**Background**

A maker of 4U rack servers needs a tower air cooler for its LGA4677 processors. Air crosses the chassis from front to back. The cooler arrives as one unit. Technicians fit and service it in the rack room. Demand is 20,000 a year.

**Goals**

- Carry 350 W from the processor with 35 °C air, its lid staying at 80 °C or less.
- Warm the air by no more than 15 K, because cards behind it breathe the same air.
- Keep air moving if one fan stops, so that the server can run on at reduced load.
- Let a technician change a fan by hand, without tools.
- Arrive with thermal paste already applied and untouched.
- Factory cost: 40 euros or less.

**Constraints**

- Height above the processor's lid: 160 mm, all that the chassis leaves.
- Leads aside, 120 mm along the air and 155 mm across it.
- Memory modules stand close by: up to 33 mm above the lid, stay within 95 mm along the air and 135 mm across it.
- Mass: 1.3 kg or less.
- Processor package: 56.5 mm along the air, 77.5 mm across it. The face on its lid is flat within 0.08 mm.
- Socket: four M4 studs, 61 mm apart along the air and 102 mm across it, ending 12 mm above the lid. Their fasteners seat 6 mm above the lid, stay with the cooler, and take a T30 driver with a 10 mm shank at 0.9 N m. Each stud then pulls with up to 300 N.
- Beside each stud the socket has a catch against tilting, 22.5 mm and 60 mm from the socket's two centre lines, its underside 4.5 mm below the lid's top. It is engaged and released by finger.
- Fans follow a standard square pattern and plug into four-pin PWM headers: 12 V, 1 A each, 2.54 mm pitch.

## Design

### What 350 W asks for

To warm by only 15 K, the air must flow at 350 / (1.15 × 1,005 × 15) = 0.020 m³/s, or 20 l/s. From 35 °C air to an 80 °C lid there are 45 K. The air may take 15 K of that, which leaves 30 K for fins, pipes, copper and paste.

The mechanical load is 300 N at each stud, 1,200 N in all, pressing the base on the processor.

### Two 120 mm fans, and a tower thin enough for the driver

The base and the hold-downs reach about 32 mm above the lid, so the fans start at 36.5 mm, which also keeps them above the memory. A 140 mm fan with 1 mm pads would end at 178.5 mm, over the limit. A 92 mm fan has only 59% of a 120 mm fan's face. I take 120 × 120 × 25 mm with holes on 105 mm; the cooler is then 158.5 mm high.

One fan on a deeper tower would be cheaper, but nothing moves the air when it stops. So one fan pushes and an identical one pulls.

With two fans, the 120 mm limit would still allow a tower about 63 mm deep. But the stud axes lie 30.5 mm from the middle, so such a tower would cover the nuts. At 48.6 mm deep its face is at 24.3 mm, and the 10 mm driver shank clears it by 1.2 mm. The price is that both fans come off before the nuts can be reached.

### Fins: area within the mass

The stack has 54 plates, 0.4 mm thick at 2 mm pitch, 125 mm wide. Each plate has about 5,650 mm² a side, so the stack has 0.61 m². At a cautious 40 W/m²K the fins run 350 / (40 × 0.61) = 14 K above the air. Half the plates would need 29 K and leave almost nothing for the pipes.

Copper conducts better, but the plates' 122 cm³ would weigh 1.09 kg against 0.33 kg in aluminium. That would break the mass limit and hurt the cost, so the fins are aluminium 1050.

At this volume a progressive die can stamp the plates and zip them together by dovetail tabs on their folded edges. The folds also close the middle 26 mm of each side to escaping air, but for two 1 mm slits at the tabs.

### Five pipes and a copper core

A bought 6 mm sintered pipe carries 78 W. Four give 312 W, which is too little; five give 390 W. Each is bent up at both ends at 12 mm radius, so ten legs spread the heat through the fins.

The pipes lie at 7 mm pitch in half-round grooves in a copper contact plate, with 1.95 mm of copper between them and the processor side. A base all in copper would be simpler, but the frame alone would gain about 0.16 kg. So copper stays where the heat passes, and the frame and pipe cap are aluminium 6063.

The frame is 78 × 118 × 4.5 mm. In the middle, its two 19 mm rails see 600 N × 32 mm = 19,200 N mm on a section modulus of 2 × 19 × 4.5² / 6 = 128 mm³. That is 150 MPa, below the roughly 170 MPa proof stress even before the soldered plate and cap help. At 3 mm it would be 337 MPa.

The frame is sawn from extruded flat and milled, the cap is a sawn extrusion, and the plate is milled. All are nickel plated so that one solder wets every joint.

### Nuts that stay, wires that stop the tilt

Each corner has a glass-filled nylon retainer, snapped on by two hooks and located by two dowels. One moulding serves all four corners.

The nut is moulded PPSU with a tapped thread. Moulding gives the flange, T30 socket and lead-in at once; a steel nut would need turning and broaching, 80,000 times a year. The stud engages about 5.3 mm of thread. With half of that cylinder as shear area, 300 / (π × 4 × 5.3 / 2) is 9 MPa. The nut lifts 5.5 mm and has a 0.7 mm lead-in, so it runs off a stud standing 6 mm above its seat, with 0.2 mm to spare.

A 1.5 mm stainless spring wire turns in each retainer. Its loop swings 45° and puts a foot under the socket's catch. A 0.35 mm cam on the retainer holds either position, and the ends of a notch in the frame stop the swing.

### The fan and its motor

The frame and impeller are PBT-GF30 mouldings. Nine blades sweep 35° each of a 40° pitch, so they don't overlap and the mould needs no slides between them. The tip gap is 1.1 mm at its tightest.

A wound six-pole stator, three-phase under a four-pole magnet, has no dead point. Two 3 × 8 × 4 mm ball bearings carry a hardened shaft, with a spring taking out their play. At 3 W a fan draws 0.25 A.

The lead lies in a trough in one strut, and a glued clamp keeps a pull off the solder joints. Silicone pads cover the corners.

### Clips and the shipping cover

Screws through the fan holes would need a tool. Instead, two 1.2 mm spring wires hold each fan: their ends hook into its outer holes and their middles drop into grooves in the fins. I estimate 10 N a clip, still to be tested.

A thermoformed PET cover grips the frame's long edges and stands 2.4 mm clear of the paste.

### Order of assembly

1. Lay the pasted pipes in the contact plate, with frame and cap, in a jig.
2. Push the fins over the legs, lay solder paste down their keyhole channels, and solder everything in one oven pass at about 150 °C. Then skim the contact face.
3. Snap on the retainers, each with its nut and wire.
4. Solder stator and lead to the board and glue them into the fan frame. Add bearings, spring, rotor and retaining ring, then label and lead clamp. Run and balance the fan.
5. Fit the pads, clip on both fans blowing the same way, print the paste and push on the cover.

### Check against the brief

- **350 W and 80 °C lid:** to be tested on a heater. The pipes carry 70 W each on average, of 78 W, which is little reserve, and the middle ones will carry more. Their share must be worked out before release, and stronger pipes bought if it passes 78 W. The drop through pipes, copper and paste must be worked out too; the fins leave 16 K for it.
- **15 K air rise:** to be tested. It needs 20 l/s; I expect 34 l/s from a fan at most.
- **One fan stopped:** to be tested. The other still blows, through a standing rotor.
- **Fan change without tools:** not shown yet. The clips need no tool, but their 10 N is an estimate: the wire's force and stress must be worked out, and finger force tested.
- **Paste untouched:** met, 2.4 mm clear.
- **Cost:** not costed, so the 40 euros stay open until every part and the assembly are priced. Aluminium fins, frame and cap, moulded nuts, and one fan design used twice serve it.
- **Height:** met, 158.5 mm of 160 mm, or 158.7 mm on fresh paste.
- **Along and across the air:** met, 105 mm of 120 mm over the clips and 137.2 mm of 155 mm over their finger loops.
- **Memory space:** missed by one lead. The base takes 80.4 × 122 mm of the 95 × 135 mm over the locked wires, and the fans start at 36.5 mm, above the 33 mm. But the second fan's lead is drawn out to 60 mm from the middle, where 47.5 mm is allowed, at 28.5 mm above the lid. It must be rerouted.
- **Mass:** about 1.1 kg by estimate; to be weighed.
- **Flatness:** to be measured after the skim. The 56 × 80 mm face leaves only 0.25 mm of the package bare along two edges, and the lid is smaller than the package.
- **Studs and nuts:** seat height (6 mm), captive nuts (11.2 mm flange, 9.9 mm mouth) and driver access (1.2 mm beside the shank) are met, with the fans off. The plastic thread at 0.9 N m, and its creep when warm, are to be tested.
- **Tilt catches:** to be tested. The feet pass 0.25 mm under them with the base on the lid, but only 0.05 mm while the fresh paste is still 0.2 mm thick. Tolerances can use that up, so they must be summed and the wire's 12.3 mm drop lengthened to suit. Friction decides the release force: I expect about 3 N, but anything from 1.5 to 15 N is possible, so it must be measured on the first mouldings.
- **Fan pattern and header:** met, with holes on 105 mm, four pins at 2.54 mm and 0.25 A of 1 A when running. The driver chip and its current-limit resistor aren't in the model yet. The chip's pins, the resistor and the starting current must be checked against its data sheet before boards are ordered.

The nuts float only 0.2 mm sideways. Stud positions, stud height and catches must be confirmed on the socket's drawing before any tool is cut.

design.py (build123d, millimetres) builds the pieces and their assembly, and ends with product, the parts list, where each made piece names the folder of its shop programs. Its other words: bodies: what moves as one, the first standing still; joins: how the copies of a body hold; joints: a tree, each at 0 in the pose drawn; holds_by: the pair that keeps a setting, or hand, or load; loose: taken away before the rest moves; flexible: thin and springy; stops: copies that meet at the end of a range; cables: drawn only; order: each copy with the way it comes from, and how far; show: about six seconds of the product at work; bends: pressed aside as the other moves; part_of: the larger machine; yearly: how many are made in a year; spec: the ratings, loads, sizes and flows of such a product; tools: tool points with their payload. Part 1 of 2:

FILE: design.py
from math import cos, radians, sin, tan

from build123d import *


# Fin stack
FIN_DEPTH, FIN_WIDTH, FIN_T, FIN_PITCH, FIN_COUNT, FIN_CORNER, FIN_Z = 48.6, 125, 0.4, 2, 54, 2, 6
FOLD_X, LOCK_X, LUG_W, SEAM_W = 13, 10, 1, 0.1  # folded edges, with two rows of zipper locks
LOCK = [(1.2, 0), (1.6, 0.8), (0.5, 1.5)]  # half of the dovetail tab that hooks into the next fin's fold, on each side of its lug
FLANGES = [(-FOLD_X, -LOCK_X - LUG_W / 2), (-LOCK_X + LUG_W / 2, LOCK_X - LUG_W / 2), (LOCK_X + LUG_W / 2, FOLD_X)]
FEED_D, FEED_OFF = 5, 2.2  # each collar is a keyhole: a needle lays solder paste down its channel, in the pipe's lee, which is wide enough to draw the collar from
GROOVE_X, GROOVE_W, GROOVE_DEPTH, GROOVE_LIP = 17, 3.8, 4, 1  # undercut seats of the fan clips

# Heat pipes: a flat run in the base, and two legs that are outer, middle or inner ones
PIPE_COUNT, PIPE_D, PIPE_SEAT, PIPE_R, PIPE_PITCH, PIPE_TIP_Z, PIPE_TIP = 5, 6, 6.1, 12, 7, 3, 2.5
LEG_X, LEG_OUTER, LEG_MIDDLE, LEG_INNER = 14, 48, 36, 21
OUTER_RUN, OUTER_KNEE, OUTER_TOP = 32, (42, 139), 122  # corners of an outer leg's centre line: y, (y, z), z
INNER_KNEE, INNER_TOP = 134.5, 120  # heights of an inner leg's two corners
LEGS = [(x * LEG_X, s * y) for x in (-1, 1) for s in (-1, 1) for y in (LEG_OUTER, LEG_INNER)] + [(0, s * LEG_MIDDLE) for s in (-1, 1)]

# Base
BASE_W, BASE_L, BASE_T, BASE_Z = 78, 118, 4.5, 152.5
WINDOW_W, WINDOW_L, WINDOW_R, MILL_R = 40, 76, 3.5, 1.75
PLATE_W, PLATE_L, PLATE_T, PLATE_R, TONGUE_PLAY = 56, 80, 1.5, 2, 0.2  # contact face for the 56.5 x 77.5 LGA4677 package
PASTE = 44, 60, 0.2
CAP_W, CAP_L, CAP_T = 72, 48, 4
PIPE_RISE = 1  # pipe centre above the frame's underside
PIPE_Z, FACE_Z = BASE_Z + PIPE_RISE, BASE_Z + BASE_T + PLATE_T

# Socket hardware, measured from a nut's axis: x outward, z away from the frame
STUD_X, STUD_Y, STUD_HOLE, STUD_THREAD = 30.5, 51, 5.5, 4
NUT_D, NUT_L, NUT_FLANGE_D, NUT_FLANGE_T, NUT_FLOAT, NUT_SOCKET = 9.5, 14, 11.2, 1.2, 5.5, 3.5
NUT_THREAD_L, NUT_CORE, NUT_LEAD, STUD_LEAD = 8.5, 3.3, 0.7, 0.5  # with its float and lead-in, the nut runs off a stud that stands 6 above the frame
TORX_D, TORX_CORE = 5.7, 4.1  # T30
KEEP_W, KEEP_H, KEEP_FOOT, KEEP_BORE, KEEP_MOUTH = 14.4, 8, 1.5, 11.6, 9.9
TOWER_X, TOWER_W, CHEEK_X, CHEEK_END = -10, 11, -3.7, 3
HOOK_IN, HOOK_OUT, HOOK_T, HOOK_W, HOOK_BARB, HOOK_NOSE, HOOK_PLAY, HOOK_SLIT = -11.4, 7.4, 0.8, 4, 0.6, 1.1, 0.2, 0.7
DOWEL_X, DOWEL_Y, DOWEL_D, DOWEL_L, DOWEL_HOLE, DOWEL_DEPTH = 6, 5.5, 2.3, 2, 2.5, 2.5  # two dowels take the side loads off the hooks
BRIDGE_T, BRIDGE_L, BRIDGE_H = 1.1, 9, 3  # each hook hangs from a bridge, for a longer arm
HOOKS, HOOK_CATCH = ((HOOK_IN, -1), (HOOK_OUT, 1)), -BASE_T - HOOK_PLAY
EAR_R, EAR_Y, EAR_MOUTH_R, EAR_MOUTH_L, WIRE_PLAY = 2.7, 8.4, 1.9, 1.5, 0.25  # an ear takes the thrust of the wire's sprung tip
DETENT_H, DETENT_FLANK, DETENT_APEX = 0.35, 24, 0.3  # a cam on each ear's end, with flanks gentle enough not to jam the wire in its bearing
WIRE_D, WIRE_R, WIRE_SWING, WIRE_REACH, WIRE_DROP = 1.5, 2.3, 45, 24, 12.3
PIVOT_X, PIVOT_Z, WIRE_SPAN, WIRE_BAR, WIRE_FOOT_Y, WIRE_FOOT, WIRE_TIP_R = -8, 0.8, 19, 14, -6, 3.8, 4.5
NOTCH_X0 = PIVOT_X - WIRE_D / 2  # the notch's ends stop the wire, locked and unlocked
NOTCH_X1 = round(PIVOT_X + (BASE_T + PIVOT_Z) * tan(radians(WIRE_SWING)) + WIRE_D / 2 / cos(radians(WIRE_SWING)), 2)
NOTCH_Y = 3.5

# Cover, measured from its rim
COVER_W, COVER_L, COVER_H, COVER_Z, COVER_T, COVER_DRAFT = 98, 134, 18.5, 168.5, 0.4, 7
COVER_R, COVER_RIM = 7, 1.6
COVER_PLAY, COVER_GRIP, GRIP_L = 0.4, 0.4, 20  # a pad in each lobe presses on the frame, and one at each end centres it
COVER_FLOOR, COVER_POCKET_L, COVER_RIB_PITCH, COVER_RIBS = 11.4, 125, 18, (5, 7)
LOBE_H, LOBE_L, LOBE_SLANT = 3, 44, 45  # the higher middle of each long side, which grips the frame
PASTE_ROOM_W, PASTE_ROOM_L, PASTE_ROOM_H = 64, 84, 4
FOOT_ROOM_X, FOOT_ROOM_Y, FOOT_ROOM_Z = (17, 39.6), (43.5, 62.7), 1.5  # blisters over the wires' feet and the hooks

# Fan: 120 x 25 with holes on a 105 square; z runs from the outlet face to the inlet
FAN, FAN_T, FAN_CORNER, FAN_FLANGE, FAN_HOLES, FAN_HOLE = 120, 25, 7, 4, 105, 4.4
THROAT_R, BARREL_R, FLARE_R, FLARE_H, FAN_WALL, LAND_W = 57, 59.3, 64.5, 6, 1.5, 25
INLET_STEPS, STEP_RUN, STEP_RISE = 5, 1.3, 1
SEAT_R, SEAT_T, LABEL_D, LABEL_T = 22.5, 1.8, 38, 0.2
STRUT_CENTRE, STRUT_R, STRUT_W, STRUT_H, STRUT_START, STRUT_SWEEP, CHANNEL_R = (63.2, -20.7), 88.8, 2.4, 4.5, 162, 44, 76.5
LANDING_AT, LANDING_W, WIDE_LANDING_AT, WIDE_LANDING_W = -22.5, 14, 155.5, 21  # where the struts meet the throat: degrees, width
SLOT_R, SLOT_W, SLOT_AT, SLOT_ARC, MOUTH_Y, MOUTH_W = 63.2, 2.8, 150, 8, 25, 4  # the lead's slot through the flange, and its mouth
CHANNEL_H, CHANNEL_START, CHANNEL_END, GAP_END = 3, 7, 48, 20  # the trough's inner wall stops short of the seat, so that the lead slips in from the side
TAB_T, TAB_R, TAB_ARC = 1.2, (77.9, 82.5), (31.5, 35.5)  # radii and angles about the strut's centre
CLAMP_R, CLAMP_AT, CLAMP_L, CLAMP_W, CLAMP_TOP, NECK_W = 60, 156, 11, 1.6, 8, 6.6  # a staple across the trough's neck pinches the cores
CLAMP_H, CLAMP_LEG, CLAMP_STEP, CLAMP_PLAY = 2.1, 4.2, 0.8, 0.04
PAD_T, PAD_L, PAD_EDGE_R, PAD_HOLE, PEG_D, PEG_LEAD, PEGS = 1, 27, 67, 7, 2.4, 0.5, [(56, 42), (42, 56)]
BLADES, BLADE_R, BLADE_Z, BLADE_H, BLADE_CHORD, BLADE_SWEEP = 9, 56, 6, 16, 35, 32
BLADE_SECTIONS = [(0, 0.45), (0.25, 0.9), (0.5, 1.15), (0.75, 1.15), (1, 0.55)]  # share of the height, half width at the root
HUB_R, HUB_TOP, HUB_WALL, HUB_EDGE = 22, 23.8, 1.6, 1.2
BALANCE_R, BALANCE_W, BALANCE_DEPTH, BALANCE_PITS = 15.75, 2.9, 0.6, 6  # ring groove for balancing putty in the hub's face
FAN_Z = FAN / 2 + PAD_T
CLIP_D, CLIP_R, CLIP_KNEE, CLIP_GRIP, CLIP_HOOK, CLIP_ARM = 1.2, 1.8, 24, 15, 11, 10
CLIP_KNEE_X, CLIP_LOOP = 27, (13, -68)  # the finger loop stands off the fins
PLUG_W, PLUG_T, PLUG_L, PLUG_PITCH, PLUG_KEYS = 10.5, 4.8, 12.7, 2.54, (-4.85, 2.3)  # mates with a four-pin PWM fan header
SLEEVE_D, SHRINK_L, CORE_D = 6, 14, 1.1

# Motor
SHAFT_D, SHAFT_Z, SHAFT_L, RING_GROOVE, RING_D, RING_T = 2.99, 0.9, 21.4, 2.3, 6, 0.6
BEARING_BORE, BEARING_D, BEARING_W, BEARING_Z, BEARING_PLAY = 3, 8, 4, (2.6, 11), 0.03  # 693 bearings, bonded against shoulders
RING_WAY, RING_POCKET = 4.2, 14  # the E-clip comes in from the side, in a pocket under the label with room for its applicator
TUBE_D, TUBE_H, BOSS_D, BOSS_Z, SPRING_D, SPRING_WIRE = 11, 16, 6.5, 18.5, 4.2, 0.4
CUP_T, CUP_Z, CUP_H, CUP_BEND, CUP_HOLE, CUP_DRAFT = 0.61, 6, 15.8, 2, 5.6, 0.6
CUP_R = HUB_R - HUB_WALL
MAGNET_BORE, MAGNET_Z, MAGNET_H, STATOR_R, STATOR_Z, STATOR_H, SKIRT_D = 36, 0.5, 12.7, 17.5, 9.5, 6, 13.6
POLES, POLE_W, SHOE_ARC, COIL_IN, COIL_OUT, COIL_W = 6, 3, 52, 7.8, 14, 8  # three phases under a four-pole magnet have no dead point
BOARD_D, BOARD_T, BOARD_Z, BOARD_HOLE, LEAD_HOLE = 39, 1, 3.5, 11.4, 1
KEY_AT, KEY_D, KEY_HOLE = (-6, -14), 1.8, 2  # a post on the seat turns the board's pads to the trough
COIL_PINS = [(round(9.5 * cos(radians(a)), 1), round(9.5 * sin(radians(a)), 1)) for a in range(60, 241, 60)]  # U, V, W and star point, which fit the board one way only
LEAD_PADS = [(round(16.5 * cos(radians(a)), 1), round(16.5 * sin(radians(a)), 1)) for a in range(195, 223, 9)]  # ground, 12 V, speed, PWM

SIDES = (-1, 1)
DOWELS = [(u * (STUD_X + DOWEL_X), v * STUD_Y + s * DOWEL_Y) for u in SIDES for v in SIDES for s in SIDES]
FACES = [Location(), Location((0, 0, FAN_T), (180, 0, 0))]  # a fan's outlet and inlet
BOTTOM = (Align.CENTER, Align.CENTER, Align.MIN)


def polar(r, angle, z=0):
    return r * cos(radians(angle)), r * sin(radians(angle)), z


def turned(points, arc=360, start=0, at=(0, 0)):
    """A profile of (r, z) revolved about an upright axis."""
    with BuildPart(mode=Mode.PRIVATE) as body:
        with BuildSketch(Plane.XZ):
            Polygon(*points, align=None)
        revolve(axis=Axis.Z, revolution_arc=arc)
    return Pos(*at) * Rot(0, 0, start) * body.part


def block(x0, x1, y0, y1, z0, z1, draft=0, r=0):
    """A box that narrows by its draft from z0 toward z1."""
    with BuildPart(mode=Mode.PRIVATE) as body:
        for z, less in ((z0, 0), (z1, abs(z1 - z0) * tan(radians(draft)))):
            with BuildSketch(Plane.XY.offset(z)), Locations(((x0 + x1) / 2, (y0 + y1) / 2)):
                size = abs(x1 - x0) - 2 * less, abs(y1 - y0) - 2 * less
                RectangleRounded(*size, r - less) if r else Rectangle(*size)
        loft(ruled=True)
    return body.part


def bent(corners, radius, d):
    """Round stock bent to one radius at each corner of its centre line."""
    with BuildPart(mode=Mode.PRIVATE) as rod:
        with BuildLine() as path:
            FilletPolyline(*corners, radius=radius)
        with BuildSketch(Plane(corners[0], z_dir=Vector(corners[1]) - Vector(corners[0]))):
            Circle(d / 2)
        sweep(path=path.wire())
    return rod.part


def ring(outer, inner, height):
    with BuildPart() as part:
        with BuildSketch():
            Circle(outer / 2)
            Circle(inner / 2, mode=Mode.SUBTRACT)
        extrude(amount=height)
    return part.part


def fin_outline():
    x, y, g = FIN_DEPTH / 2, FIN_WIDTH / 2, GROOVE_X - GROOVE_W
    quarter = [(x, y, FIN_CORNER), (GROOVE_X - GROOVE_LIP, y, 0.8), (GROOVE_X, y - GROOVE_DEPTH, 0.5), (g, y - GROOVE_DEPTH, 0.5), (g, y, 0)]
    half = quarter + [(-u, v, r) for u, v, r in reversed(quarter)]
    return half + [(-u, -v, r) for u, v, r in half]


def keyhole(more=0):
    """A pipe's hole with its channel for the solder paste, grown by more."""
    with BuildSketch(mode=Mode.PRIVATE) as hole:
        Circle(PIPE_SEAT / 2 + more)
        SlotCenterPoint((-FEED_OFF / 2, 0), (0, 0), FEED_D + 2 * more)
    return hole.sketch


def lock(z, less=0):
    """Outlines of the two dovetails on one fold."""
    half = [(x - less, z + up) for x, up in LOCK]
    return [Polygon(*[(u * LOCK_X + s * x, up) for s in SIDES for x, up in half[::s]], align=None, mode=Mode.PRIVATE) for u in SIDES]


def make_fin(first=False, last=False):
    """A plate with two folded edges. Their tabs hook into the sockets of the next fin, on both sides of its lugs."""
    hole = keyhole()
    with BuildSketch() as plate:
        Polygon(*[corner[:2] for corner in fin_outline()], align=None)
        for x, y, r in fin_outline():
            if r:
                fillet(plate.vertices().sort_by_distance((x, y))[0], r)
        with Locations(*LEGS):
            add(hole, mode=Mode.SUBTRACT)
    sides = [Plane.XZ.offset(s * (FIN_WIDTH - FIN_T) / 2) for s in SIDES]
    with BuildSketch() as folds:
        for x0, x1 in FLANGES:
            Polygon((x0, -1), (x1, -1), (x1, 2 * FIN_PITCH), (x0, 2 * FIN_PITCH), align=None)
    with BuildPart() as fin:
        extrude(plate.sketch, FIN_T)
        with BuildSketch(*sides):
            Rectangle(2 * FOLD_X, FIN_PITCH - SEAM_W * (not last), align=(Align.CENTER, Align.MIN))
            if not last:
                add(lock(FIN_PITCH - SEAM_W, SEAM_W))
            add(folds.sketch, mode=Mode.INTERSECT)
        extrude(amount=FIN_T / 2, both=True)
        if not first:
            with BuildSketch(*sides):
                add(lock(0))
                add(folds.sketch, mode=Mode.INTERSECT)
            extrude(amount=FIN_T / 2, both=True, mode=Mode.SUBTRACT)
    return fin.part


def make_fin_stack():
    fins = [make_fin(first=True), *[make_fin()] * (FIN_COUNT - 2), make_fin(last=True)]
    collar = extrude(keyhole(FIN_T) - keyhole(), FIN_COUNT * FIN_PITCH)
    with BuildPart() as stack:
        add([Pos(0, 0, k * FIN_PITCH) * fin for k, fin in enumerate(fins)] + [Pos(*leg) * collar for leg in LEGS])
    return stack.part


def pipe_corners(x, leg_x, leg_y):
    """One half of a pipe, from the base to its tip."""
    if leg_y == LEG_MIDDLE:
        way = [(x, leg_y, PIPE_Z)]
    elif leg_y == LEG_OUTER:
        way = [(x, OUTER_RUN, PIPE_Z), (x, *OUTER_KNEE), (leg_x, leg_y, OUTER_TOP)]
    else:
        way = [(x, LEG_MIDDLE, PIPE_Z), (x, LEG_MIDDLE, INNER_KNEE), (leg_x, leg_y, INNER_TOP)]
    return way + [(leg_x, leg_y, PIPE_TIP_Z + PIPE_TIP)]


def make_heat_pipe(x, leg_x, front, rear):
    corners = [(u, -v, w) for u, v, w in reversed(pipe_corners(x, leg_x, front))] + pipe_corners(x, leg_x, rear)
    with BuildPart() as pipe:
        add(bent(corners, PIPE_R, PIPE_D))  # wall, wick and water as one solid
        with Locations((leg_x, -front, PIPE_TIP_Z), (leg_x, rear, PIPE_TIP_Z)):
            Cone(1.2, PIPE_D / 2, PIPE_TIP, align=BOTTOM)  # swaged and welded tips
    return pipe.part


def pipe_grooves(z):
    with BuildPart(mode=Mode.PRIVATE) as grooves, Locations((0, 0, z)), GridLocations(PIPE_PITCH, 0, PIPE_COUNT, 1):
        Cylinder(PIPE_SEAT / 2, BASE_L, rotation=(90, 0, 0))
    return grooves.part


def make_contact_plate():
    """z = 0 where it lies on the frame."""
    with BuildPart() as plate:
        add(block(-PLATE_W / 2, PLATE_W / 2, -PLATE_L / 2, PLATE_L / 2, 0, PLATE_T, r=PLATE_R))
        with BuildSketch():
            RectangleRounded(WINDOW_W - TONGUE_PLAY, WINDOW_L - TONGUE_PLAY, WINDOW_R)
        extrude(amount=PIPE_RISE - BASE_T)
        add(pipe_grooves(PIPE_RISE - BASE_T), mode=Mode.SUBTRACT)
    return plate.part


def make_paste():
    with BuildPart() as paste:
        Box(*PASTE, align=BOTTOM)
    return paste.part


def make_pipe_cap():
    with BuildPart() as cap:
        add(block(-CAP_W / 2, CAP_W / 2, -CAP_L / 2, CAP_L / 2, -CAP_T, 0))
        fillet(cap.edges().filter_by(Axis.Y), 1)
        add(pipe_grooves(PIPE_RISE), mode=Mode.SUBTRACT)
    return cap.part


def frame_pockets():
    """Pockets at one corner of the frame, as x0, x1, y0, y1: the wire's notch and the hooks' two ways."""
    y0, y1, inner, outer = STUD_Y - HOOK_W / 2 - MILL_R, STUD_Y + HOOK_W / 2 + MILL_R, STUD_X + HOOK_IN + HOOK_PLAY, STUD_X + HOOK_OUT - HOOK_PLAY
    return [(STUD_X + NOTCH_X0, STUD_X + NOTCH_X1, STUD_Y + NOTCH_Y, BASE_L / 2 + 4), (inner - 4, inner, y0, y1), (outer, outer + 5, y0, y1)]


def make_mounting_frame():
    with BuildPart() as frame:
        Box(BASE_W, BASE_L, BASE_T, align=BOTTOM)
        add(block(-WINDOW_W / 2, WINDOW_W / 2, -WINDOW_L / 2, WINDOW_L / 2, 0, BASE_T, r=WINDOW_R), mode=Mode.SUBTRACT)
        with Locations((0, 0, BASE_T)), GridLocations(2 * STUD_X, 2 * STUD_Y, 2, 2):
            CounterSinkHole(STUD_HOLE / 2, STUD_HOLE / 2 + STUD_LEAD, counter_sink_angle=90)
        with Locations(*DOWELS):
            Cylinder(DOWEL_HOLE / 2, DOWEL_DEPTH, align=BOTTOM, mode=Mode.SUBTRACT)
        add([block(u * x0, u * x1, v * y0, v * y1, 0, BASE_T, r=MILL_R) for x0, x1, y0, y1 in frame_pockets() for u in SIDES for v in SIDES], mode=Mode.SUBTRACT)
    return frame.part


def retainer_windows():
    """Openings over the two barbs."""
    return [block(HOOK_IN, TOWER_X - 0.1, -HOOK_W / 2, HOOK_W / 2, 0, KEEP_H), block(KEEP_BORE / 2 - 1, HOOK_OUT, -HOOK_W / 2, HOOK_W / 2, 0, KEEP_H)]


def hook_slits():
    """Room round each hook, under its bridge."""
    w = HOOK_W / 2 + HOOK_SLIT
    return [block(x, x + s * (BRIDGE_T + 0.3), -w, w, 0, KEEP_FOOT) for x, s in HOOKS]


def arch(r, y0, y1):
    """A round-topped block about the wire's axis, standing on the frame."""
    with BuildPart(mode=Mode.PRIVATE) as body:
        with BuildSketch(Plane.XZ.offset(-y0)), Locations((PIVOT_X, 0)):
            SlotOverall(2 * (PIVOT_Z + r), 2 * r, rotation=90)
        extrude(amount=y0 - y1)
        split(bisect_by=Plane.XY)
    return body.part


def wire_rooms():
    """The wire's bearing, its two mouths, and room for the bend of the foot as it swings."""
    return [arch((WIRE_D + WIRE_PLAY) / 2, -EAR_Y, EAR_Y), *[arch(EAR_MOUTH_R, s * (EAR_Y - EAR_MOUTH_L), s * EAR_Y) for s in SIDES],
            *[block(PIVOT_X, PIVOT_X + EAR_R + 0.1, s * (-WIRE_FOOT_Y - WIRE_R - 0.1), s * EAR_Y, 0, KEEP_FOOT) for s in SIDES]]


def detent(s):
    """The sector of an ear's end that the handle's stiff arm swings over. The sprung tip draws the arm down on either side of it."""
    half, ends = WIRE_SWING / 2, (s * EAR_Y, s * (EAR_Y + DETENT_H))
    with BuildPart(mode=Mode.PRIVATE) as cam:
        with BuildSketch(Plane((PIVOT_X, s * EAR_Y, PIVOT_Z), (sin(radians(half)), 0, cos(radians(half))), (0, s, 0))), Locations((DETENT_APEX, 0)):
            Polygon((0, 0), *[polar(2 * EAR_R, u * half)[:2] for u in SIDES], align=None)
        extrude(amount=DETENT_H, taper=90 - DETENT_FLANK)
        add(arch(EAR_R, *ends) - arch(EAR_MOUTH_R, *ends), mode=Mode.INTERSECT)
    return cam.part


def make_retainer():
    lip, w = NUT_FLOAT + NUT_FLANGE_T, KEEP_W / 2
    with BuildPart() as retainer:
        add(block(CHEEK_X, HOOK_OUT + BRIDGE_T, -w, w, 0, KEEP_FOOT, r=1.5))
        add(block(HOOK_IN - BRIDGE_T, CHEEK_X + 1, -TOWER_W / 2, TOWER_W / 2, 0, KEEP_FOOT, r=1))
        add(block(TOWER_X, CHEEK_X + 1, -TOWER_W / 2, TOWER_W / 2, 0, KEEP_H, 0.6))
        add(block(CHEEK_X, CHEEK_END, -w, w, 0, KEEP_H, 0.6))
        add([block(x, x + s * BRIDGE_T, -BRIDGE_L / 2, BRIDGE_L / 2, 0, BRIDGE_H) for x, s in HOOKS])
        add(arch(EAR_R, -EAR_Y, EAR_Y))
        add([detent(s) for s in SIDES])
        add(turned([(0, 0), (KEEP_BORE / 2 + 0.06, 0), (KEEP_BORE / 2, lip), (KEEP_MOUTH / 2, lip), (KEEP_MOUTH / 2, KEEP_H), (0, KEEP_H)]), mode=Mode.SUBTRACT)
        add(block(TOWER_X + 1.3, -KEEP_BORE / 2 - 1.3, -TOWER_W / 2 + 1.4, TOWER_W / 2 - 1.4, KEEP_H, 3.2, 1), mode=Mode.SUBTRACT)
        add(retainer_windows() + hook_slits() + wire_rooms(), mode=Mode.SUBTRACT)
        for x, s in HOOKS:
            with BuildSketch(Plane.XZ):
                Polygon((x, KEEP_FOOT), (x, HOOK_CATCH), (x - s * HOOK_BARB, HOOK_CATCH), (x - s * HOOK_BARB, HOOK_CATCH - 0.2), (x, HOOK_CATCH - HOOK_NOSE),
                        (x + s * (HOOK_T - 0.1), HOOK_CATCH - HOOK_NOSE), (x + s * HOOK_T, KEEP_FOOT), align=None)
            extrude(amount=HOOK_W / 2, both=True)
        with Locations(*[(DOWEL_X, s * DOWEL_Y, -DOWEL_L) for s in SIDES]):
            Cone(DOWEL_D / 2 - 0.05, DOWEL_D / 2, DOWEL_L, align=BOTTOM)
    return retainer.part

def wire_corners(hand):
    """From the sprung tip, round the handle, through the bearing, to the foot."""
    def handle(r, y):
        return PIVOT_X + r * sin(radians(WIRE_SWING)), y, PIVOT_Z + r * cos(radians(WIRE_SWING))
    corners = [handle(WIRE_TIP_R, -TOWER_W / 2), handle(WIRE_TIP_R, -WIRE_SPAN / 2), handle(WIRE_REACH, -WIRE_BAR / 2), handle(WIRE_REACH, WIRE_BAR / 2),
               handle(0, WIRE_SPAN / 2), handle(0, WIRE_FOOT_Y), (PIVOT_X, WIRE_FOOT_Y, PIVOT_Z - WIRE_DROP), (PIVOT_X, WIRE_FOOT_Y - WIRE_FOOT, PIVOT_Z - WIRE_DROP)]
    return [(x, hand * y, z) for x, y, z in corners]


def make_tilt_wire(hand):
    return bent(wire_corners(hand), WIRE_R, WIRE_D)


def make_nut():
    r = NUT_D / 2
    with BuildPart() as nut:
        add(turned([(STUD_THREAD / 2, NUT_LEAD), (STUD_THREAD / 2 + NUT_LEAD, 0), (NUT_FLANGE_D / 2, 0), (NUT_FLANGE_D / 2, NUT_FLANGE_T), (r, NUT_FLANGE_T), (r - 0.15, NUT_L - 0.3), (r - 0.4, NUT_L),
                    (NUT_CORE / 2, NUT_L), (NUT_CORE / 2, NUT_THREAD_L), (STUD_THREAD / 2, NUT_THREAD_L)]))
        for z, size in ((NUT_L, 1), (NUT_L - NUT_SOCKET, 0.98)):
            with BuildSketch(Plane.XY.offset(z)) as socket:
                Circle(size * TORX_D / 2)
                with PolarLocations(size * (TORX_CORE / 2 + 1.1), 6):
                    Circle(size * 1.1, mode=Mode.SUBTRACT)
                fillet(socket.vertices(), size * 0.3)
        loft(mode=Mode.SUBTRACT)
    return nut.part


def cover_form(t=0):
    """The shape that the sheet is drawn over, grown by t; z = 0 at the rim, upward toward the fins."""
    x, y, slope, floor = COVER_W / 2 + t, COVER_L / 2 + t, tan(radians(COVER_DRAFT)), COVER_FLOOR - COVER_T + t
    with BuildPart() as form:
        add(block(-x, x, -y, y, 0, COVER_H + LOBE_H + t, COVER_DRAFT, COVER_R + t))
        across, along = ([(k - (count - 1) / 2) * COVER_RIB_PITCH for k in range(count)] for count in COVER_RIBS)
        ribs = [(s * x, v, -s, 0) for s in SIDES for v in along] + [(u, s * y, 0, -s) for s in SIDES for u in across]
        for u, v, du, dv in ribs:
            for z in (0, COVER_H - 1 + t):
                with BuildSketch(Plane.XY.offset(z)), Locations((u + du * z * slope, v + dv * z * slope)):
                    RegularPolygon(1 + t / 2, 4)
            loft()
        foot, rise = LOBE_L / 2 + t * tan(radians(LOBE_SLANT / 2)), 2 * LOBE_H
        with BuildSketch(Plane.YZ), Locations((0, COVER_H + t)):
            for s in SIDES:
                Polygon((s * foot, 0), (s * COVER_L, 0), (s * COVER_L, rise), (s * (foot - rise / tan(radians(LOBE_SLANT))), rise), align=None)
        extrude(amount=x + 2, both=True, mode=Mode.SUBTRACT)
        top, flare = floor + 13.4, 13.4 * tan(radians(3))
        u, v, w = BASE_W / 2 + COVER_PLAY + COVER_T - t + flare, COVER_POCKET_L / 2 + COVER_T - t + flare, GRIP_L / 2 + t
        pads = [block(s * (BASE_W / 2 - COVER_GRIP + COVER_T - t), s * BASE_W, -w, w, floor, top, draft=3, r=2 + t) for s in SIDES]
        pads += [block(-w, w, s * (BASE_L / 2 + COVER_PLAY + COVER_T - t), s * BASE_L, floor, top, draft=3, r=2 + t) for s in SIDES]
        add(block(-u, u, -v, v, top, floor, draft=3, r=2.5 - t) - pads, mode=Mode.SUBTRACT)  # the frame's pocket
        u, v = PASTE_ROOM_W / 2 - t, PASTE_ROOM_L / 2 - t
        add(block(-u, u, -v, v, floor, floor - PASTE_ROOM_H, draft=12, r=5 - t), mode=Mode.SUBTRACT)
        (x0, x1), (y0, y1) = FOOT_ROOM_X, FOOT_ROOM_Y
        add([block(i * (x0 + t), i * (x1 - t), j * (y0 + t), j * (y1 - t), floor, FOOT_ROOM_Z + t, draft=6, r=4 - t) for i in SIDES for j in SIDES], mode=Mode.SUBTRACT)
    return form.part


def make_cover():
    with BuildPart() as cover:
        add(cover_form(COVER_T))
        with BuildSketch():
            RectangleRounded(COVER_W + 2 * COVER_RIM, COVER_L + 2 * COVER_RIM, COVER_R + COVER_RIM)
        extrude(amount=COVER_T)
        add(cover_form(), mode=Mode.SUBTRACT)
    return cover.part


def strut_arc(profile, quarter, start=0, end=STRUT_SWEEP):
    """A section of (r, z) swept along the curve of one strut, from the motor seat outward."""
    return Rot(0, 0, 90 * quarter) * turned(profile, arc=end - start, start=STRUT_START - end, at=STRUT_CENTRE)


def throat(z0, z1):
    return [(THROAT_R + z * 0.015, z) for z in (z0, z1)]


def outlet_flare():
    """The outlet's cone, cut off by the four sides and left out where the struts land."""
    inner = FAN / 2 - FAN_WALL
    with BuildPart(mode=Mode.PRIVATE) as flare:
        add(turned([(0, 0), (FLARE_R, 0), (THROAT_R - 1, FLARE_H + 1), (0, FLARE_H + 1)]))
        add(block(-inner, inner, -inner, inner, 0, FLARE_H + 1, 2), mode=Mode.INTERSECT)
        with PolarLocations(0, 4):
            add(Rot(0, 0, LANDING_AT) * block(50, 70, -LANDING_W / 2, LANDING_W / 2, FLARE_H + 2, -1, draft=20), mode=Mode.SUBTRACT)
        add(Rot(0, 0, WIDE_LANDING_AT) * block(50, 70, -WIDE_LANDING_W / 2, WIDE_LANDING_W / 2, FLARE_H + 2, -1, draft=15), mode=Mode.SUBTRACT)
    return flare.part


def lead_channel():
    """The trough for the lead in the wide strut, its neck through the rim, and the slots for the clamp's legs."""
    trough = strut_arc([(CHANNEL_R + 1.6, 0), (STRUT_R - 1.9, 0), (STRUT_R - 2.3, CHANNEL_H), (CHANNEL_R + 2, CHANNEL_H)], 1, CHANNEL_START, CHANNEL_END)
    trough &= turned([(SEAT_R, 0), (THROAT_R - 1.5, 0), (THROAT_R - 1.6, STRUT_H), (SEAT_R, STRUT_H)])
    neck = block(THROAT_R - 4, SLOT_R - 0.5, -NECK_W / 2, NECK_W / 2, 0, CHANNEL_H, draft=1)
    w, end = (CLAMP_W + CLAMP_PLAY) / 2, CLAMP_L / 2 + 0.15
    slots = [block(CLAMP_R - w, CLAMP_R + w, s * (NECK_W / 2 - 0.2), s * end, 0, CLAMP_LEG) for s in SIDES]
    return trough + Rot(0, 0, CLAMP_AT) * (neck + slots)


def lead_windows():
    """Openings in the trough: its floor at the motor and over the tab, and the gap in its inner wall."""
    def window(r0, r1, a0, a1, z):
        return strut_arc([(r0, z), (r1, z), (r1, STRUT_H), (r0, STRUT_H)], 1, a0, a1)
    gap = window(CHANNEL_R - 1, CHANNEL_R + 3, CHANNEL_START, GAP_END, 0) - turned([(0, 0), (SEAT_R, 0), (SEAT_R - 0.1, STRUT_H), (0, STRUT_H)])
    return [window(CHANNEL_R + 2.2, STRUT_R - 2.6, CHANNEL_START, GAP_END, SEAT_T), window(TAB_R[0] - 0.2, TAB_R[1] + 0.2, TAB_ARC[0] - 0.2, TAB_ARC[1] + 0.2, TAB_T), gap]


def ring_pocket():
    w = RING_D / 2 + 0.8
    return block(-RING_POCKET, 0, -w, w, 0, BEARING_Z[0] + 0.1, draft=1, r=1)


def fan_outside():
    """Two square flanges on a ribbed barrel, with a flat land at the middle of each side."""
    h, mid = FAN / 2, FAN_T / 2
    half = [(0, 0), (90, 0), (90, FAN_FLANGE - 0.3), (BARREL_R + 3, FAN_FLANGE + 0.3), (BARREL_R, FLARE_H + 1.3), (BARREL_R, mid - 0.8), (BARREL_R + 2, mid - 0.6)]
    with BuildPart(mode=Mode.PRIVATE) as body:
        add(turned(half + [(r, FAN_T - z) for r, z in reversed(half)]))
        Box(FAN, LAND_W, FAN_T, align=BOTTOM)
        Box(LAND_W, FAN, FAN_T, align=BOTTOM)
        add(block(-h, h, -h, h, 0, FAN_T, r=FAN_CORNER), mode=Mode.INTERSECT)
        with BuildSketch(Plane.YZ.offset(-h)), Locations(Location((0, 9.5), -90), Location((-1, 17), 180)):  # arrows for the air and the turning
            Polygon((-3, -0.7), (1, -0.7), (1, -1.8), (3.5, 0), (1, 1.8), (1, 0.7), (-3, 0.7), align=None)
        extrude(amount=0.3, mode=Mode.SUBTRACT)
    return body.part


def make_fan_frame():
    a = FAN / 2 - FAN_WALL
    with BuildPart() as frame:
        add(fan_outside())
        add(turned([(0, 0), *throat(0, FAN_T), (0, FAN_T)]), mode=Mode.SUBTRACT)
        add(outlet_flare(), mode=Mode.SUBTRACT)
        steps = [(THROAT_R + 0.8 + k * STEP_RUN + tread, FAN_T - FLARE_H + (k + 1) * STEP_RISE + tread / 20) for k in range(INLET_STEPS) for tread in (0, 1)]
        add(turned([(0, FAN_T - FLARE_H), (THROAT_R, FAN_T - FLARE_H), *steps, (FLARE_R, FAN_T), (0, FAN_T)]) & block(-a, a, -a, a, FAN_T, FAN_T - FLARE_H, 2), mode=Mode.SUBTRACT)
        # struts and motor seat
        vane = [(STRUT_R - STRUT_W, 0), (STRUT_R, 0), (STRUT_R - 1.2, STRUT_H), (STRUT_R - STRUT_W + 0.15, STRUT_H)]
        wide = [(CHANNEL_R, 0), (STRUT_R, 0), (STRUT_R - 0.6, STRUT_H), (CHANNEL_R + 0.3, STRUT_H)]
        inside = turned([(SEAT_R - 1, 0), (THROAT_R + 1, 0), (THROAT_R + 1, STRUT_H), (SEAT_R - 1, STRUT_H)])
        add([strut_arc(vane, q) & inside for q in (0, 2, 3)] + [strut_arc(wide, 1, 0, CHANNEL_END) & inside])
        r, bore, z0, z1 = TUBE_D / 2, (BEARING_D + BEARING_PLAY) / 2, BEARING_Z[0] + BEARING_W, BEARING_Z[1]
        add(turned([(bore + 0.2, LABEL_T), (LABEL_D / 2 + 0.2, LABEL_T), (LABEL_D / 2 + 0.3, 0), (SEAT_R, 0), (SEAT_R - 0.1, STRUT_H), (SEAT_R - 1.7, STRUT_H), (SEAT_R - 1.8, SEAT_T),
                    (r + 1.2, SEAT_T), (r + 1.1, BOARD_Z), (r + 0.1, BOARD_Z), (r, STATOR_Z), (r, STATOR_Z + STATOR_H), (r - 0.3, TUBE_H), (bore + 0.2, TUBE_H), (bore, z1 + BEARING_W),
                    (bore, z1), (bore - 0.55, z1), (bore - 0.6, z0), (bore, z0), (bore, BEARING_Z[0])]))
        add(ring_pocket(), mode=Mode.SUBTRACT)
        add(turned([(0, SEAT_T), (KEY_D, SEAT_T), (KEY_D - 0.1, BOARD_Z), (KEY_D / 2, BOARD_Z), (KEY_D / 2, BOARD_Z + BOARD_T), (KEY_D / 4, BOARD_Z + KEY_D), (0, BOARD_Z + KEY_D)], at=KEY_AT))
        # the lead's way: trough, tab, and a slot through the flange that opens to the side
        add(lead_channel(), mode=Mode.SUBTRACT)
        add(strut_arc([(TAB_R[0], 0), (TAB_R[1], 0), (TAB_R[1], TAB_T), (TAB_R[0], TAB_T)], 1, *TAB_ARC))
        add(lead_windows(), mode=Mode.SUBTRACT)
        r0, r1 = SLOT_R - SLOT_W / 2, SLOT_R + SLOT_W / 2
        add(turned([(r0, 0), (r1, 0), (r1 - 0.1, FLARE_H), (r0 + 0.1, FLARE_H)], SLOT_ARC, SLOT_AT), mode=Mode.SUBTRACT)
        add(block(-FAN / 2 - 1, -THROAT_R - 0.5, MOUTH_Y - MOUTH_W / 2, MOUTH_Y + MOUTH_W / 2, 0, FLARE_H, draft=1), mode=Mode.SUBTRACT)
        # corner holes and the pads' peg holes
        with GridLocations(FAN_HOLES, FAN_HOLES, 2, 2):
            Hole(FAN_HOLE / 2)
        with Locations(*FACES), PolarLocations(0, 4), Locations(*PEGS):
            Hole(PEG_D / 2)
            Cone(PEG_D / 2 + PEG_LEAD, PEG_D / 2, 2 * PEG_LEAD, align=BOTTOM, mode=Mode.SUBTRACT)
    return frame.part


def make_lead_clamp():
    with BuildPart() as clamp:
        with BuildSketch(Plane.YZ):
            Polygon((0, 0), (CLAMP_TOP / 2, 0), (CLAMP_TOP / 2, CLAMP_STEP), (CLAMP_L / 2, CLAMP_STEP), (CLAMP_L / 2, CLAMP_LEG), (NECK_W / 2, CLAMP_LEG), (NECK_W / 2, CLAMP_H), (0, CLAMP_H), align=None)
            mirror(about=Plane.YZ)
        extrude(amount=CLAMP_W / 2, both=True)
    return clamp.part


def make_corner_pad():
    """Lies on the flange's face at z = 0 and wraps its corner."""
    h = FAN / 2
    with BuildPart() as pad:
        add(block(-h - PAD_T, h + PAD_T, -h - PAD_T, h + PAD_T, -PAD_T, FAN_FLANGE + 0.5, r=FAN_CORNER + PAD_T))
        fillet(pad.edges().group_by(Axis.Z)[0], 0.8)
        add(block(-h, h, -h, h, 0, FAN_T, r=FAN_CORNER), mode=Mode.SUBTRACT)
        add(block(FAN_Z - PAD_L, FAN, FAN_Z - PAD_L, FAN, -FAN_T, FAN_T), mode=Mode.INTERSECT)
        Cylinder(PAD_EDGE_R, FAN_T, mode=Mode.SUBTRACT)
        with Locations((FAN_HOLES / 2, FAN_HOLES / 2)):
            Hole(PAD_HOLE / 2)
        r, z = PEG_D / 2, FAN_FLANGE + 0.2
        add([turned([(0, 0), (r, 0), (r, z), (r + 0.35, z), (r + 0.35, z + 0.4), (r - 0.4, z + 1.6), (0, z + 1.6)], at=peg) for peg in PEGS])
    return pad.part


def blade_arc(h, lead, tip=BLADE_R + 1):
    """Three points of a blade's line at the share h of its height, moved ahead by lead."""
    root, turn = HUB_R - 0.8, BLADE_CHORD * (0.6 * h + 0.4 * h * h)
    points = []
    for r in (root, (root + tip) / 2, tip):
        points.append(polar(r, turn + BLADE_SWEEP * (r - root) / (BLADE_R - root) + lead(r) / r / radians(1), BLADE_Z + h * BLADE_H))
    return points


def blade_section(front, back):
    return Face(Wire([ThreePointArc(*front), Line(front[2], back[2]), ThreePointArc(*back[::-1]), Line(back[0], front[0])]))


def blade_ramp():
    """The room behind one blade, which the other half of the mould forms."""
    ahead = blade_arc(1, lambda r: radians(2.5) * r, BLADE_R + 3)
    return loft([blade_section([(x, y, BLADE_Z + h * BLADE_H) for x, y, _ in ahead], blade_arc(h, lambda r: 0, BLADE_R + 3)) for h, _ in BLADE_SECTIONS])


def make_impeller():
    sections = []
    for h, half in BLADE_SECTIONS:
        width = lambda r: half * (0.4 + 0.6 * r / HUB_R)
        sections.append(blade_section(blade_arc(h, width), blade_arc(h, lambda r: -width(r))))
    blade = loft(sections) & Cylinder(BLADE_R, 2 * FAN_T)
    root = blade_ramp() & Pos(0, 0, BLADE_Z) * Cone(HUB_R + 0.05, HUB_R + 0.25, BLADE_H, align=BOTTOM)  # the hub's draft is reversed behind each blade
    with BuildPart() as impeller:
        add(turned([(0, BLADE_Z), (HUB_R, BLADE_Z), (HUB_R - 0.2, HUB_TOP), (0, HUB_TOP)]))
        fillet(impeller.edges().sort_by(Axis.Z)[-1], HUB_EDGE)
        with BuildSketch(Plane.XZ), Locations(Location((BALANCE_R, HUB_TOP - BALANCE_DEPTH / 2), 180)):
            Trapezoid(BALANCE_W, BALANCE_DEPTH, 70)
        revolve(axis=Axis.Z, mode=Mode.SUBTRACT)
        with PolarLocations(0, BLADES):
            add(blade + root)
        add(Pos(0, 0, CUP_Z) * cup_form(CUP_R, CUP_H, CUP_BEND + CUP_T), mode=Mode.SUBTRACT)
        add(turned([(0, BOSS_Z), (BOSS_D / 2, BOSS_Z), (BOSS_D / 2 + 0.1, CUP_Z + CUP_H), (0, CUP_Z + CUP_H)]))
        add([Pos(0, 0, SHAFT_Z) * make_shaft(), Pos(0, 0, CUP_Z) * make_rotor_cup()], mode=Mode.SUBTRACT)
        with Locations((0, 0, HUB_TOP - BALANCE_DEPTH - 0.3)), PolarLocations(BALANCE_R, BALANCE_PITS):
            Cylinder(0.6, 1, align=BOTTOM, mode=Mode.SUBTRACT)
    return impeller.part


def cup_form(r, height, bend):
    with BuildPart() as form:
        Cone(r, r - height * tan(radians(CUP_DRAFT)), height, align=BOTTOM)
        fillet(form.edges().sort_by(Axis.Z)[-1], bend)
    return form.part


def make_rotor_cup():
    with BuildPart() as cup:
        add(cup_form(CUP_R, CUP_H, CUP_BEND + CUP_T))
        add(cup_form(CUP_R - CUP_T, CUP_H - CUP_T, CUP_BEND), mode=Mode.SUBTRACT)
        Hole(CUP_HOLE / 2)
    return cup.part


def shaft_profile():
    r, g, z = SHAFT_D / 2, RING_GROOVE / 2, BEARING_Z[0] - SHAFT_Z
    return [(0, 0), (r - 0.3, 0), (r, 0.3), (r, z - RING_T), (g, z - RING_T), (g, z + 0.1), (r, z + 0.1), (r, SHAFT_L - 0.3), (r - 0.3, SHAFT_L), (0, SHAFT_L)]


def make_shaft():
    return turned(shaft_profile())


def make_inner_ring():
    r, w = BEARING_BORE / 2, BEARING_W
    return turned([(r, 0), (r + 0.8, 0), (r + 0.8, 1.2), (r + 0.5, 1.5), (r + 0.5, w - 1.5), (r + 0.8, w - 1.2), (r + 0.8, w), (r, w)])


def make_outer_ring():
    r, w, inner = BEARING_D / 2, BEARING_W, BEARING_BORE / 2 + 0.82
    half = [(r, 0), (r - 0.6, 0), (r - 0.6, 0.3), (inner, 0.3), (inner, 1.22), (inner - 0.3, 1.52)]  # shields, and the balls as a plain bead
    return turned(half + [(x, w - z) for x, z in reversed(half)])


def make_magnet():
    """A strip curled into the cup: it lies on the wall all round, and ends at the cup's bend."""
    wall = [(CUP_R - CUP_T - 0.02 - (MAGNET_Z + z) * tan(radians(CUP_DRAFT)), z) for z in (0, MAGNET_H)]
    return turned([(MAGNET_BORE / 2, 0), *wall, (MAGNET_BORE / 2, MAGNET_H)])


def make_preload_spring():
    return ring(SPRING_D, SPRING_D - 2 * SPRING_WIRE, BOSS_Z - BEARING_Z[1] - BEARING_W)  # the coil as a tube of its fitted length


def make_retaining_ring():
    with BuildPart() as clip:
        add(ring(RING_D, RING_GROOVE, RING_T))
        add(block(0, 4, -0.95, 0.95, 0, RING_T), mode=Mode.SUBTRACT)
    return clip.part


def make_stator():
    """Six wound poles on a ring, with the winding's four pins; the bobbin's skirt holds the board on its shoulder."""
    skirt = STATOR_Z - BOARD_Z - BOARD_T
    with BuildPart() as stator:
        add(ring(TUBE_D + 4, TUBE_D + 0.1, STATOR_H))
        add(Pos(0, 0, -skirt) * ring(SKIRT_D, BOARD_HOLE, skirt))
        with PolarLocations(0, POLES):
            add(turned([(STATOR_R - 2, 0), (STATOR_R, 0), (STATOR_R, STATOR_H), (STATOR_R - 2, STATOR_H)], SHOE_ARC, -SHOE_ARC / 2))
            add(block(COIL_IN - 1, STATOR_R - 1, -POLE_W / 2, POLE_W / 2, 0, STATOR_H))
            add(block(COIL_IN, COIL_OUT, -COIL_W / 2, COIL_W / 2, -2, STATOR_H + 2, r=1.5))
        with Locations(*[(x, y, BOARD_Z - 0.8 - STATOR_Z) for x, y in COIL_PINS]):
            Cylinder(LEAD_HOLE / 2 - 0.1, STATOR_Z - BOARD_Z, align=BOTTOM)
    return stator.part


def make_driver_board():
    with BuildPart() as board:
        add(ring(BOARD_D, BOARD_HOLE, BOARD_T))
        with Locations(*COIL_PINS, *LEAD_PADS):
            Hole(LEAD_HOLE / 2)
        with Locations(KEY_AT):
            Hole(KEY_HOLE / 2)
    return board.part


def make_label():
    with BuildPart() as label:
        Cylinder(LABEL_D / 2, LABEL_T, align=BOTTOM)
    return label.part

def clip_corners():
    """For the fan at +x, on the side at -y, about the fan's centre height."""
    r, hole = CLIP_D / 2, FAN_HOLES / 2
    face, side, seat = FIN_DEPTH / 2 + FAN_T + 2 * PAD_T + r, -FIN_WIDTH / 2 - 1.3, -FIN_WIDTH / 2 + GROOVE_DEPTH - r
    hook, catch = -hole - FAN_HOLE / 2 + r, GROOVE_X - r - 0.15
    half = [(face - CLIP_HOOK, hook, hole), (face, hook, hole), (face, -FAN_Z - r - 0.6, hole), (face - CLIP_ARM, -FAN_Z - r - 0.6, hole), (CLIP_KNEE_X, side, CLIP_KNEE),
            (catch - 1.3, side, CLIP_KNEE), (catch, seat, CLIP_KNEE), (catch, seat, CLIP_GRIP), (*CLIP_LOOP, CLIP_GRIP)]
    return half + [(x, y, -z) for x, y, z in reversed(half)]


def make_fan_clip():
    return bent(clip_corners(), CLIP_R, CLIP_D)


def make_plug():
    """With the two ribs that key it; the lead enters at z = 0."""
    with BuildPart() as plug:
        Box(PLUG_W, PLUG_T, PLUG_L, align=BOTTOM)
        add([block(x - 0.4, x + 0.4, PLUG_T / 2, PLUG_T / 2 + 1, 4, PLUG_L) for x in PLUG_KEYS])
        with Locations((0, 0, PLUG_L)), GridLocations(PLUG_PITCH, 0, len(LEAD_PADS), 1):
            Box(1.2, 1.2, PLUG_L, mode=Mode.SUBTRACT)
    return plug.part


def make_heat_shrink():
    return ring(SLEEVE_D + 0.8, SLEEVE_D, SHRINK_L)


FAN_X = (FIN_DEPTH / 2 + PAD_T, -FIN_DEPTH / 2 - PAD_T - FAN_T)  # both fans blow toward -x
FANS = [Plane((x, 0, FAN_Z), (0, 1, 0), (1, 0, 0)).location for x in FAN_X]
STUDS = [(u * STUD_X, v * STUD_Y) for u, v in ((1, 1), (-1, -1), (1, -1), (-1, 1))]
CORNERS = [Plane((x, y, BASE_Z), (x, 0, 0), (0, 0, -1)).location for x, y in STUDS]
SLEEVES = [[(35.5, -56.5, 96), (36, -53, 109.5), (39, -42, 124), (42, -20, 135), (43, 0, 142), (37, 14, 131), (27, 32, 122), (20, 56, 120), (12, 68, 114), (8, 70, 102)],
           [(-28, -65, 97), (-16.5, -67, 105), (2, -67.5, 115), (21, -66, 121), (40, -55, 126), (53, -25, 128), (57, 5, 130), (52, 25, 134), (38, 29, 140), (24, 14, 137),
            (5, 6, 126), (-18, 8, 123), (-35, 26, 126), (-53, 32, 124), (-59, 10, 119), (-64, -14, 110), (-70, -27, 102), (-77, -33, 99)]]
UNDER_CLIP = [[], [(-36, -59.3, 92), (-31, -61.3, 95.5)]]
SHRINKS = [Plane(way[0], z_dir=Vector(way[1]) - Vector(way[0])).location for way in SLEEVES]
PLUGS = [Plane(way[-1], z_dir=Vector(way[-1]) - Vector(way[-2])).location * Rot(0, 0, 90) for way in SLEEVES]

if __name__ == "__main__":
    outer, splayed = make_heat_pipe(-2 * PIPE_PITCH, -LEG_X, LEG_OUTER, LEG_INNER), make_heat_pipe(-PIPE_PITCH, -LEG_X, LEG_INNER, LEG_OUTER)
    retainer, nut, left_wire, right_wire = make_retainer(), make_nut(), make_tilt_wire(1), make_tilt_wire(-1)
    frame, impeller, pad, clip, cup, shaft = make_fan_frame(), make_impeller(), make_corner_pad(), make_fan_clip(), make_rotor_cup(), make_shaft()
    stator, board, label, e_clip, plug = make_stator(), make_driver_board(), make_label(), make_retaining_ring(), make_plug()
    outer_ring, inner_ring, magnet, spring, shrink = make_outer_ring(), make_inner_ring(), make_magnet(), make_preload_spring(), make_heat_shrink()
    clamp = make_lead_clamp()
    assembly = Compound(children=[
        Location((0, 0, FIN_Z)) * make_fin_stack(),  # Fin stack-1
        *[Rot(0, 0, a) * outer for a in (0, 180)],  # Outer heat pipe
        *[Rot(0, 0, a) * splayed for a in (0, 180)],  # Splayed heat pipe
        Location() * make_heat_pipe(0, 0, LEG_MIDDLE, LEG_MIDDLE),  # Middle heat pipe-1
        Location((0, 0, BASE_Z)) * make_mounting_frame(),  # Mounting frame-1
        Location((0, 0, BASE_Z + BASE_T)) * make_contact_plate(),  # Contact plate-1
        Location((0, 0, FACE_Z)) * make_paste(),  # Thermal paste-1
        Location((0, 0, BASE_Z)) * make_pipe_cap(),  # Pipe cap-1
        *[corner * retainer for corner in CORNERS],  # Retainer
        *[corner * Pos(0, 0, NUT_FLOAT) * nut for corner in CORNERS],  # Nut
        *[corner * left_wire for corner in CORNERS[:2]],  # Left anti-tilt wire
        *[corner * right_wire for corner in CORNERS[2:]],  # Right anti-tilt wire
        Location((0, 0, COVER_Z), (180, 0, 0)) * make_cover(),  # Base cover-1
        *[fan * frame for fan in FANS],  # Fan frame
        *[fan * face * Rot(0, 0, 90 * k) * pad for fan in FANS for face in FACES for k in range(4)],  # Corner pad
        *[fan * impeller for fan in FANS],  # Impeller
        *[fan * Pos(0, 0, SHAFT_Z) * shaft for fan in FANS],  # Shaft
        *[fan * Pos(0, 0, CUP_Z) * cup for fan in FANS],  # Rotor cup
        *[fan * Pos(0, 0, CUP_Z + MAGNET_Z) * magnet for fan in FANS],  # Magnet ring
        *[fan * Pos(0, 0, z) * outer_ring for fan in FANS for z in BEARING_Z],  # Bearing outer ring
        *[fan * Pos(0, 0, z) * inner_ring for fan in FANS for z in BEARING_Z],  # Bearing inner ring
        *[fan * Pos(0, 0, BEARING_Z[1] + BEARING_W) * spring for fan in FANS],  # Preload spring
        *[fan * Pos(0, 0, BEARING_Z[0] - RING_T) * e_clip for fan in FANS],  # Retaining ring
        *[fan * Pos(0, 0, STATOR_Z) * stator for fan in FANS],  # Stator
        *[fan * Pos(0, 0, BOARD_Z) * board for fan in FANS],  # Driver board
        *[fan * label for fan in FANS],  # Label
        *[fan * Rot(0, 0, CLAMP_AT) * Pos(CLAMP_R, 0) * clamp for fan in FANS],  # Lead clamp
        *[Location((0, 0, FAN_Z), turn) * clip for turn in ((0, 0, 0), (180, 0, 0), (0, 180, 0), (0, 0, 180))],  # Fan clip
        *[place * shrink for place in SHRINKS],  # Heat-shrink end
        *[place * plug for place in PLUGS],  # Fan plug
    ])


def on_fan(n, x, y, z):
    return tuple(round(v, 1) for v in (FANS[n] * Pos(x, y, z)).position)


def lead(n, k):
    """Core k of fan n, from its pad along the trough, under the clamp and out through the flange."""
    r, slot = STRUT_R - 4.3 - 1.3 * (3 - k), polar(SLOT_R, SLOT_AT + 3.4 + 1.2 * k)[:2]
    trough = [Vector(-STRUT_CENTRE[1], STRUT_CENTRE[0], 2.2) + Vector(polar(r, STRUT_START + 90 - a)) for a in (13, 22, 32, 39)]
    clamp = polar(CLAMP_R, CLAMP_AT + 1.2 * (k - 1.5), (CLAMP_H + CHANNEL_H) / 2)
    return [on_fan(n, *p) for p in [(*LEAD_PADS[k], BOARD_Z), *trough, clamp, (*slot, 3.4), (*slot, 6)]]


CABLES = [{"d": CORE_D, "finish": "black plastic", "through": [["sink", p] for p in lead(n, k) + UNDER_CLIP[n] + SLEEVES[n]]} for n in (0, 1) for k in range(4)]
CABLES += [{"d": SLEEVE_D, "finish": "black fabric", "through": [["sink", p] for p in way]} for way in SLEEVES]
PIPES = ["Outer heat pipe-1", "Outer heat pipe-2", "Splayed heat pipe-1", "Splayed heat pipe-2", "Middle heat pipe-1"]
WIRES = ["Left anti-tilt wire-1", "Left anti-tilt wire-2", "Right anti-tilt wire-1", "Right anti-tilt wire-2"]
PIPE = {"finish": "nickel", "material": "copper", "grams": 36}
BEARING = {"bought": "ball bearing 693ZZ 3 x 8 x 4", "finish": "steel", "material": "bearing steel 100Cr6"}
UP, DOWN, INLET, OUTLET = [0, 0, 1], [0, 0, -1], [1, 0, 0], [-1, 0, 0]


def put(copies, way, travel):
    return {"put": [copies] if isinstance(copies, str) else copies, "from": way, "travel": travel}


def fan_steps(n):
    def bearing(k):
        return [f"Bearing outer ring-{k}", f"Bearing inner ring-{k}"]
    return [{"group": f"rotor {n}", "steps": [{"put": [f"Shaft-{n}", f"Rotor cup-{n}"]}, put(f"Impeller-{n}", INLET, 25),  # moulded over its two inserts
                                              put(f"Magnet ring-{n}", OUTLET, 25), put(f"Preload spring-{n}", OUTLET, 25)]},
            {"group": f"motor {n}", "steps": [{"put": [f"Driver board-{n}"]}, put(f"Stator-{n}", INLET, 10)]},
            {"group": f"fan {n}", "steps": [{"put": [f"Fan frame-{n}"]}, put(f"@motor {n}", INLET, 30), put(bearing(2 * n - 1), OUTLET, 10), put(bearing(2 * n), INLET, 20),
                                            put(f"@rotor {n}", INLET, 30), {"put": [f"Retaining ring-{n}"], "path": [[0, -RING_WAY, 0], [-5, 0, 0]]}, put([f"Label-{n}", f"Lead clamp-{n}"], OUTLET, 5),
                                            put([f"Corner pad-{8 * n - k}" for k in range(4, 8)], OUTLET, 10), put([f"Corner pad-{8 * n - k}" for k in range(4)], INLET, 10)]}]


product = {
    "name": "4U tower CPU air cooler", "yearly": 20000, "part_of": "4U server",
    "pieces": {
        "Fin stack": {"folder": "fin_stack", "material": "aluminium 1050-H14", "finish": "nickel"},
        "Outer heat pipe": {"bought": "heat pipe 6 x 372, sintered wick, bent, 78 W", **PIPE},
        "Splayed heat pipe": {"bought": "heat pipe 6 x 374, sintered wick, bent, 78 W", **PIPE},
        "Middle heat pipe": {"bought": "heat pipe 6 x 363, sintered wick, bent, 78 W", **PIPE},
        "Mounting frame": {"folder": "mounting_frame", "material": "aluminium 6063-T6", "finish": "nickel"},
        "Contact plate": {"folder": "contact_plate", "material": "copper", "finish": "nickel"},
        "Thermal paste": {"bought": "thermal paste pad 44 x 60 x 0.2", "finish": "grey rubber", "material": "silicone"},  # grease, printed on through a stencil
        "Pipe cap": {"folder": "pipe_cap", "material": "aluminium 6063-T6", "finish": "nickel"},
        "Retainer": {"folder": "retainer", "material": "PA6-GF30 V0", "finish": "black plastic"},
        "Nut": {"folder": "nut", "material": "PPSU", "finish": "#9a8464 plastic"},
        "Left anti-tilt wire": {"folder": "left_wire", "material": "stainless spring steel 301", "finish": "stainless steel", "flexible": True},
        "Right anti-tilt wire": {"folder": "right_wire", "material": "stainless spring steel 301", "finish": "stainless steel", "flexible": True},
        "Base cover": {"folder": "base_cover", "material": "PET", "finish": "clear", "flexible": True},
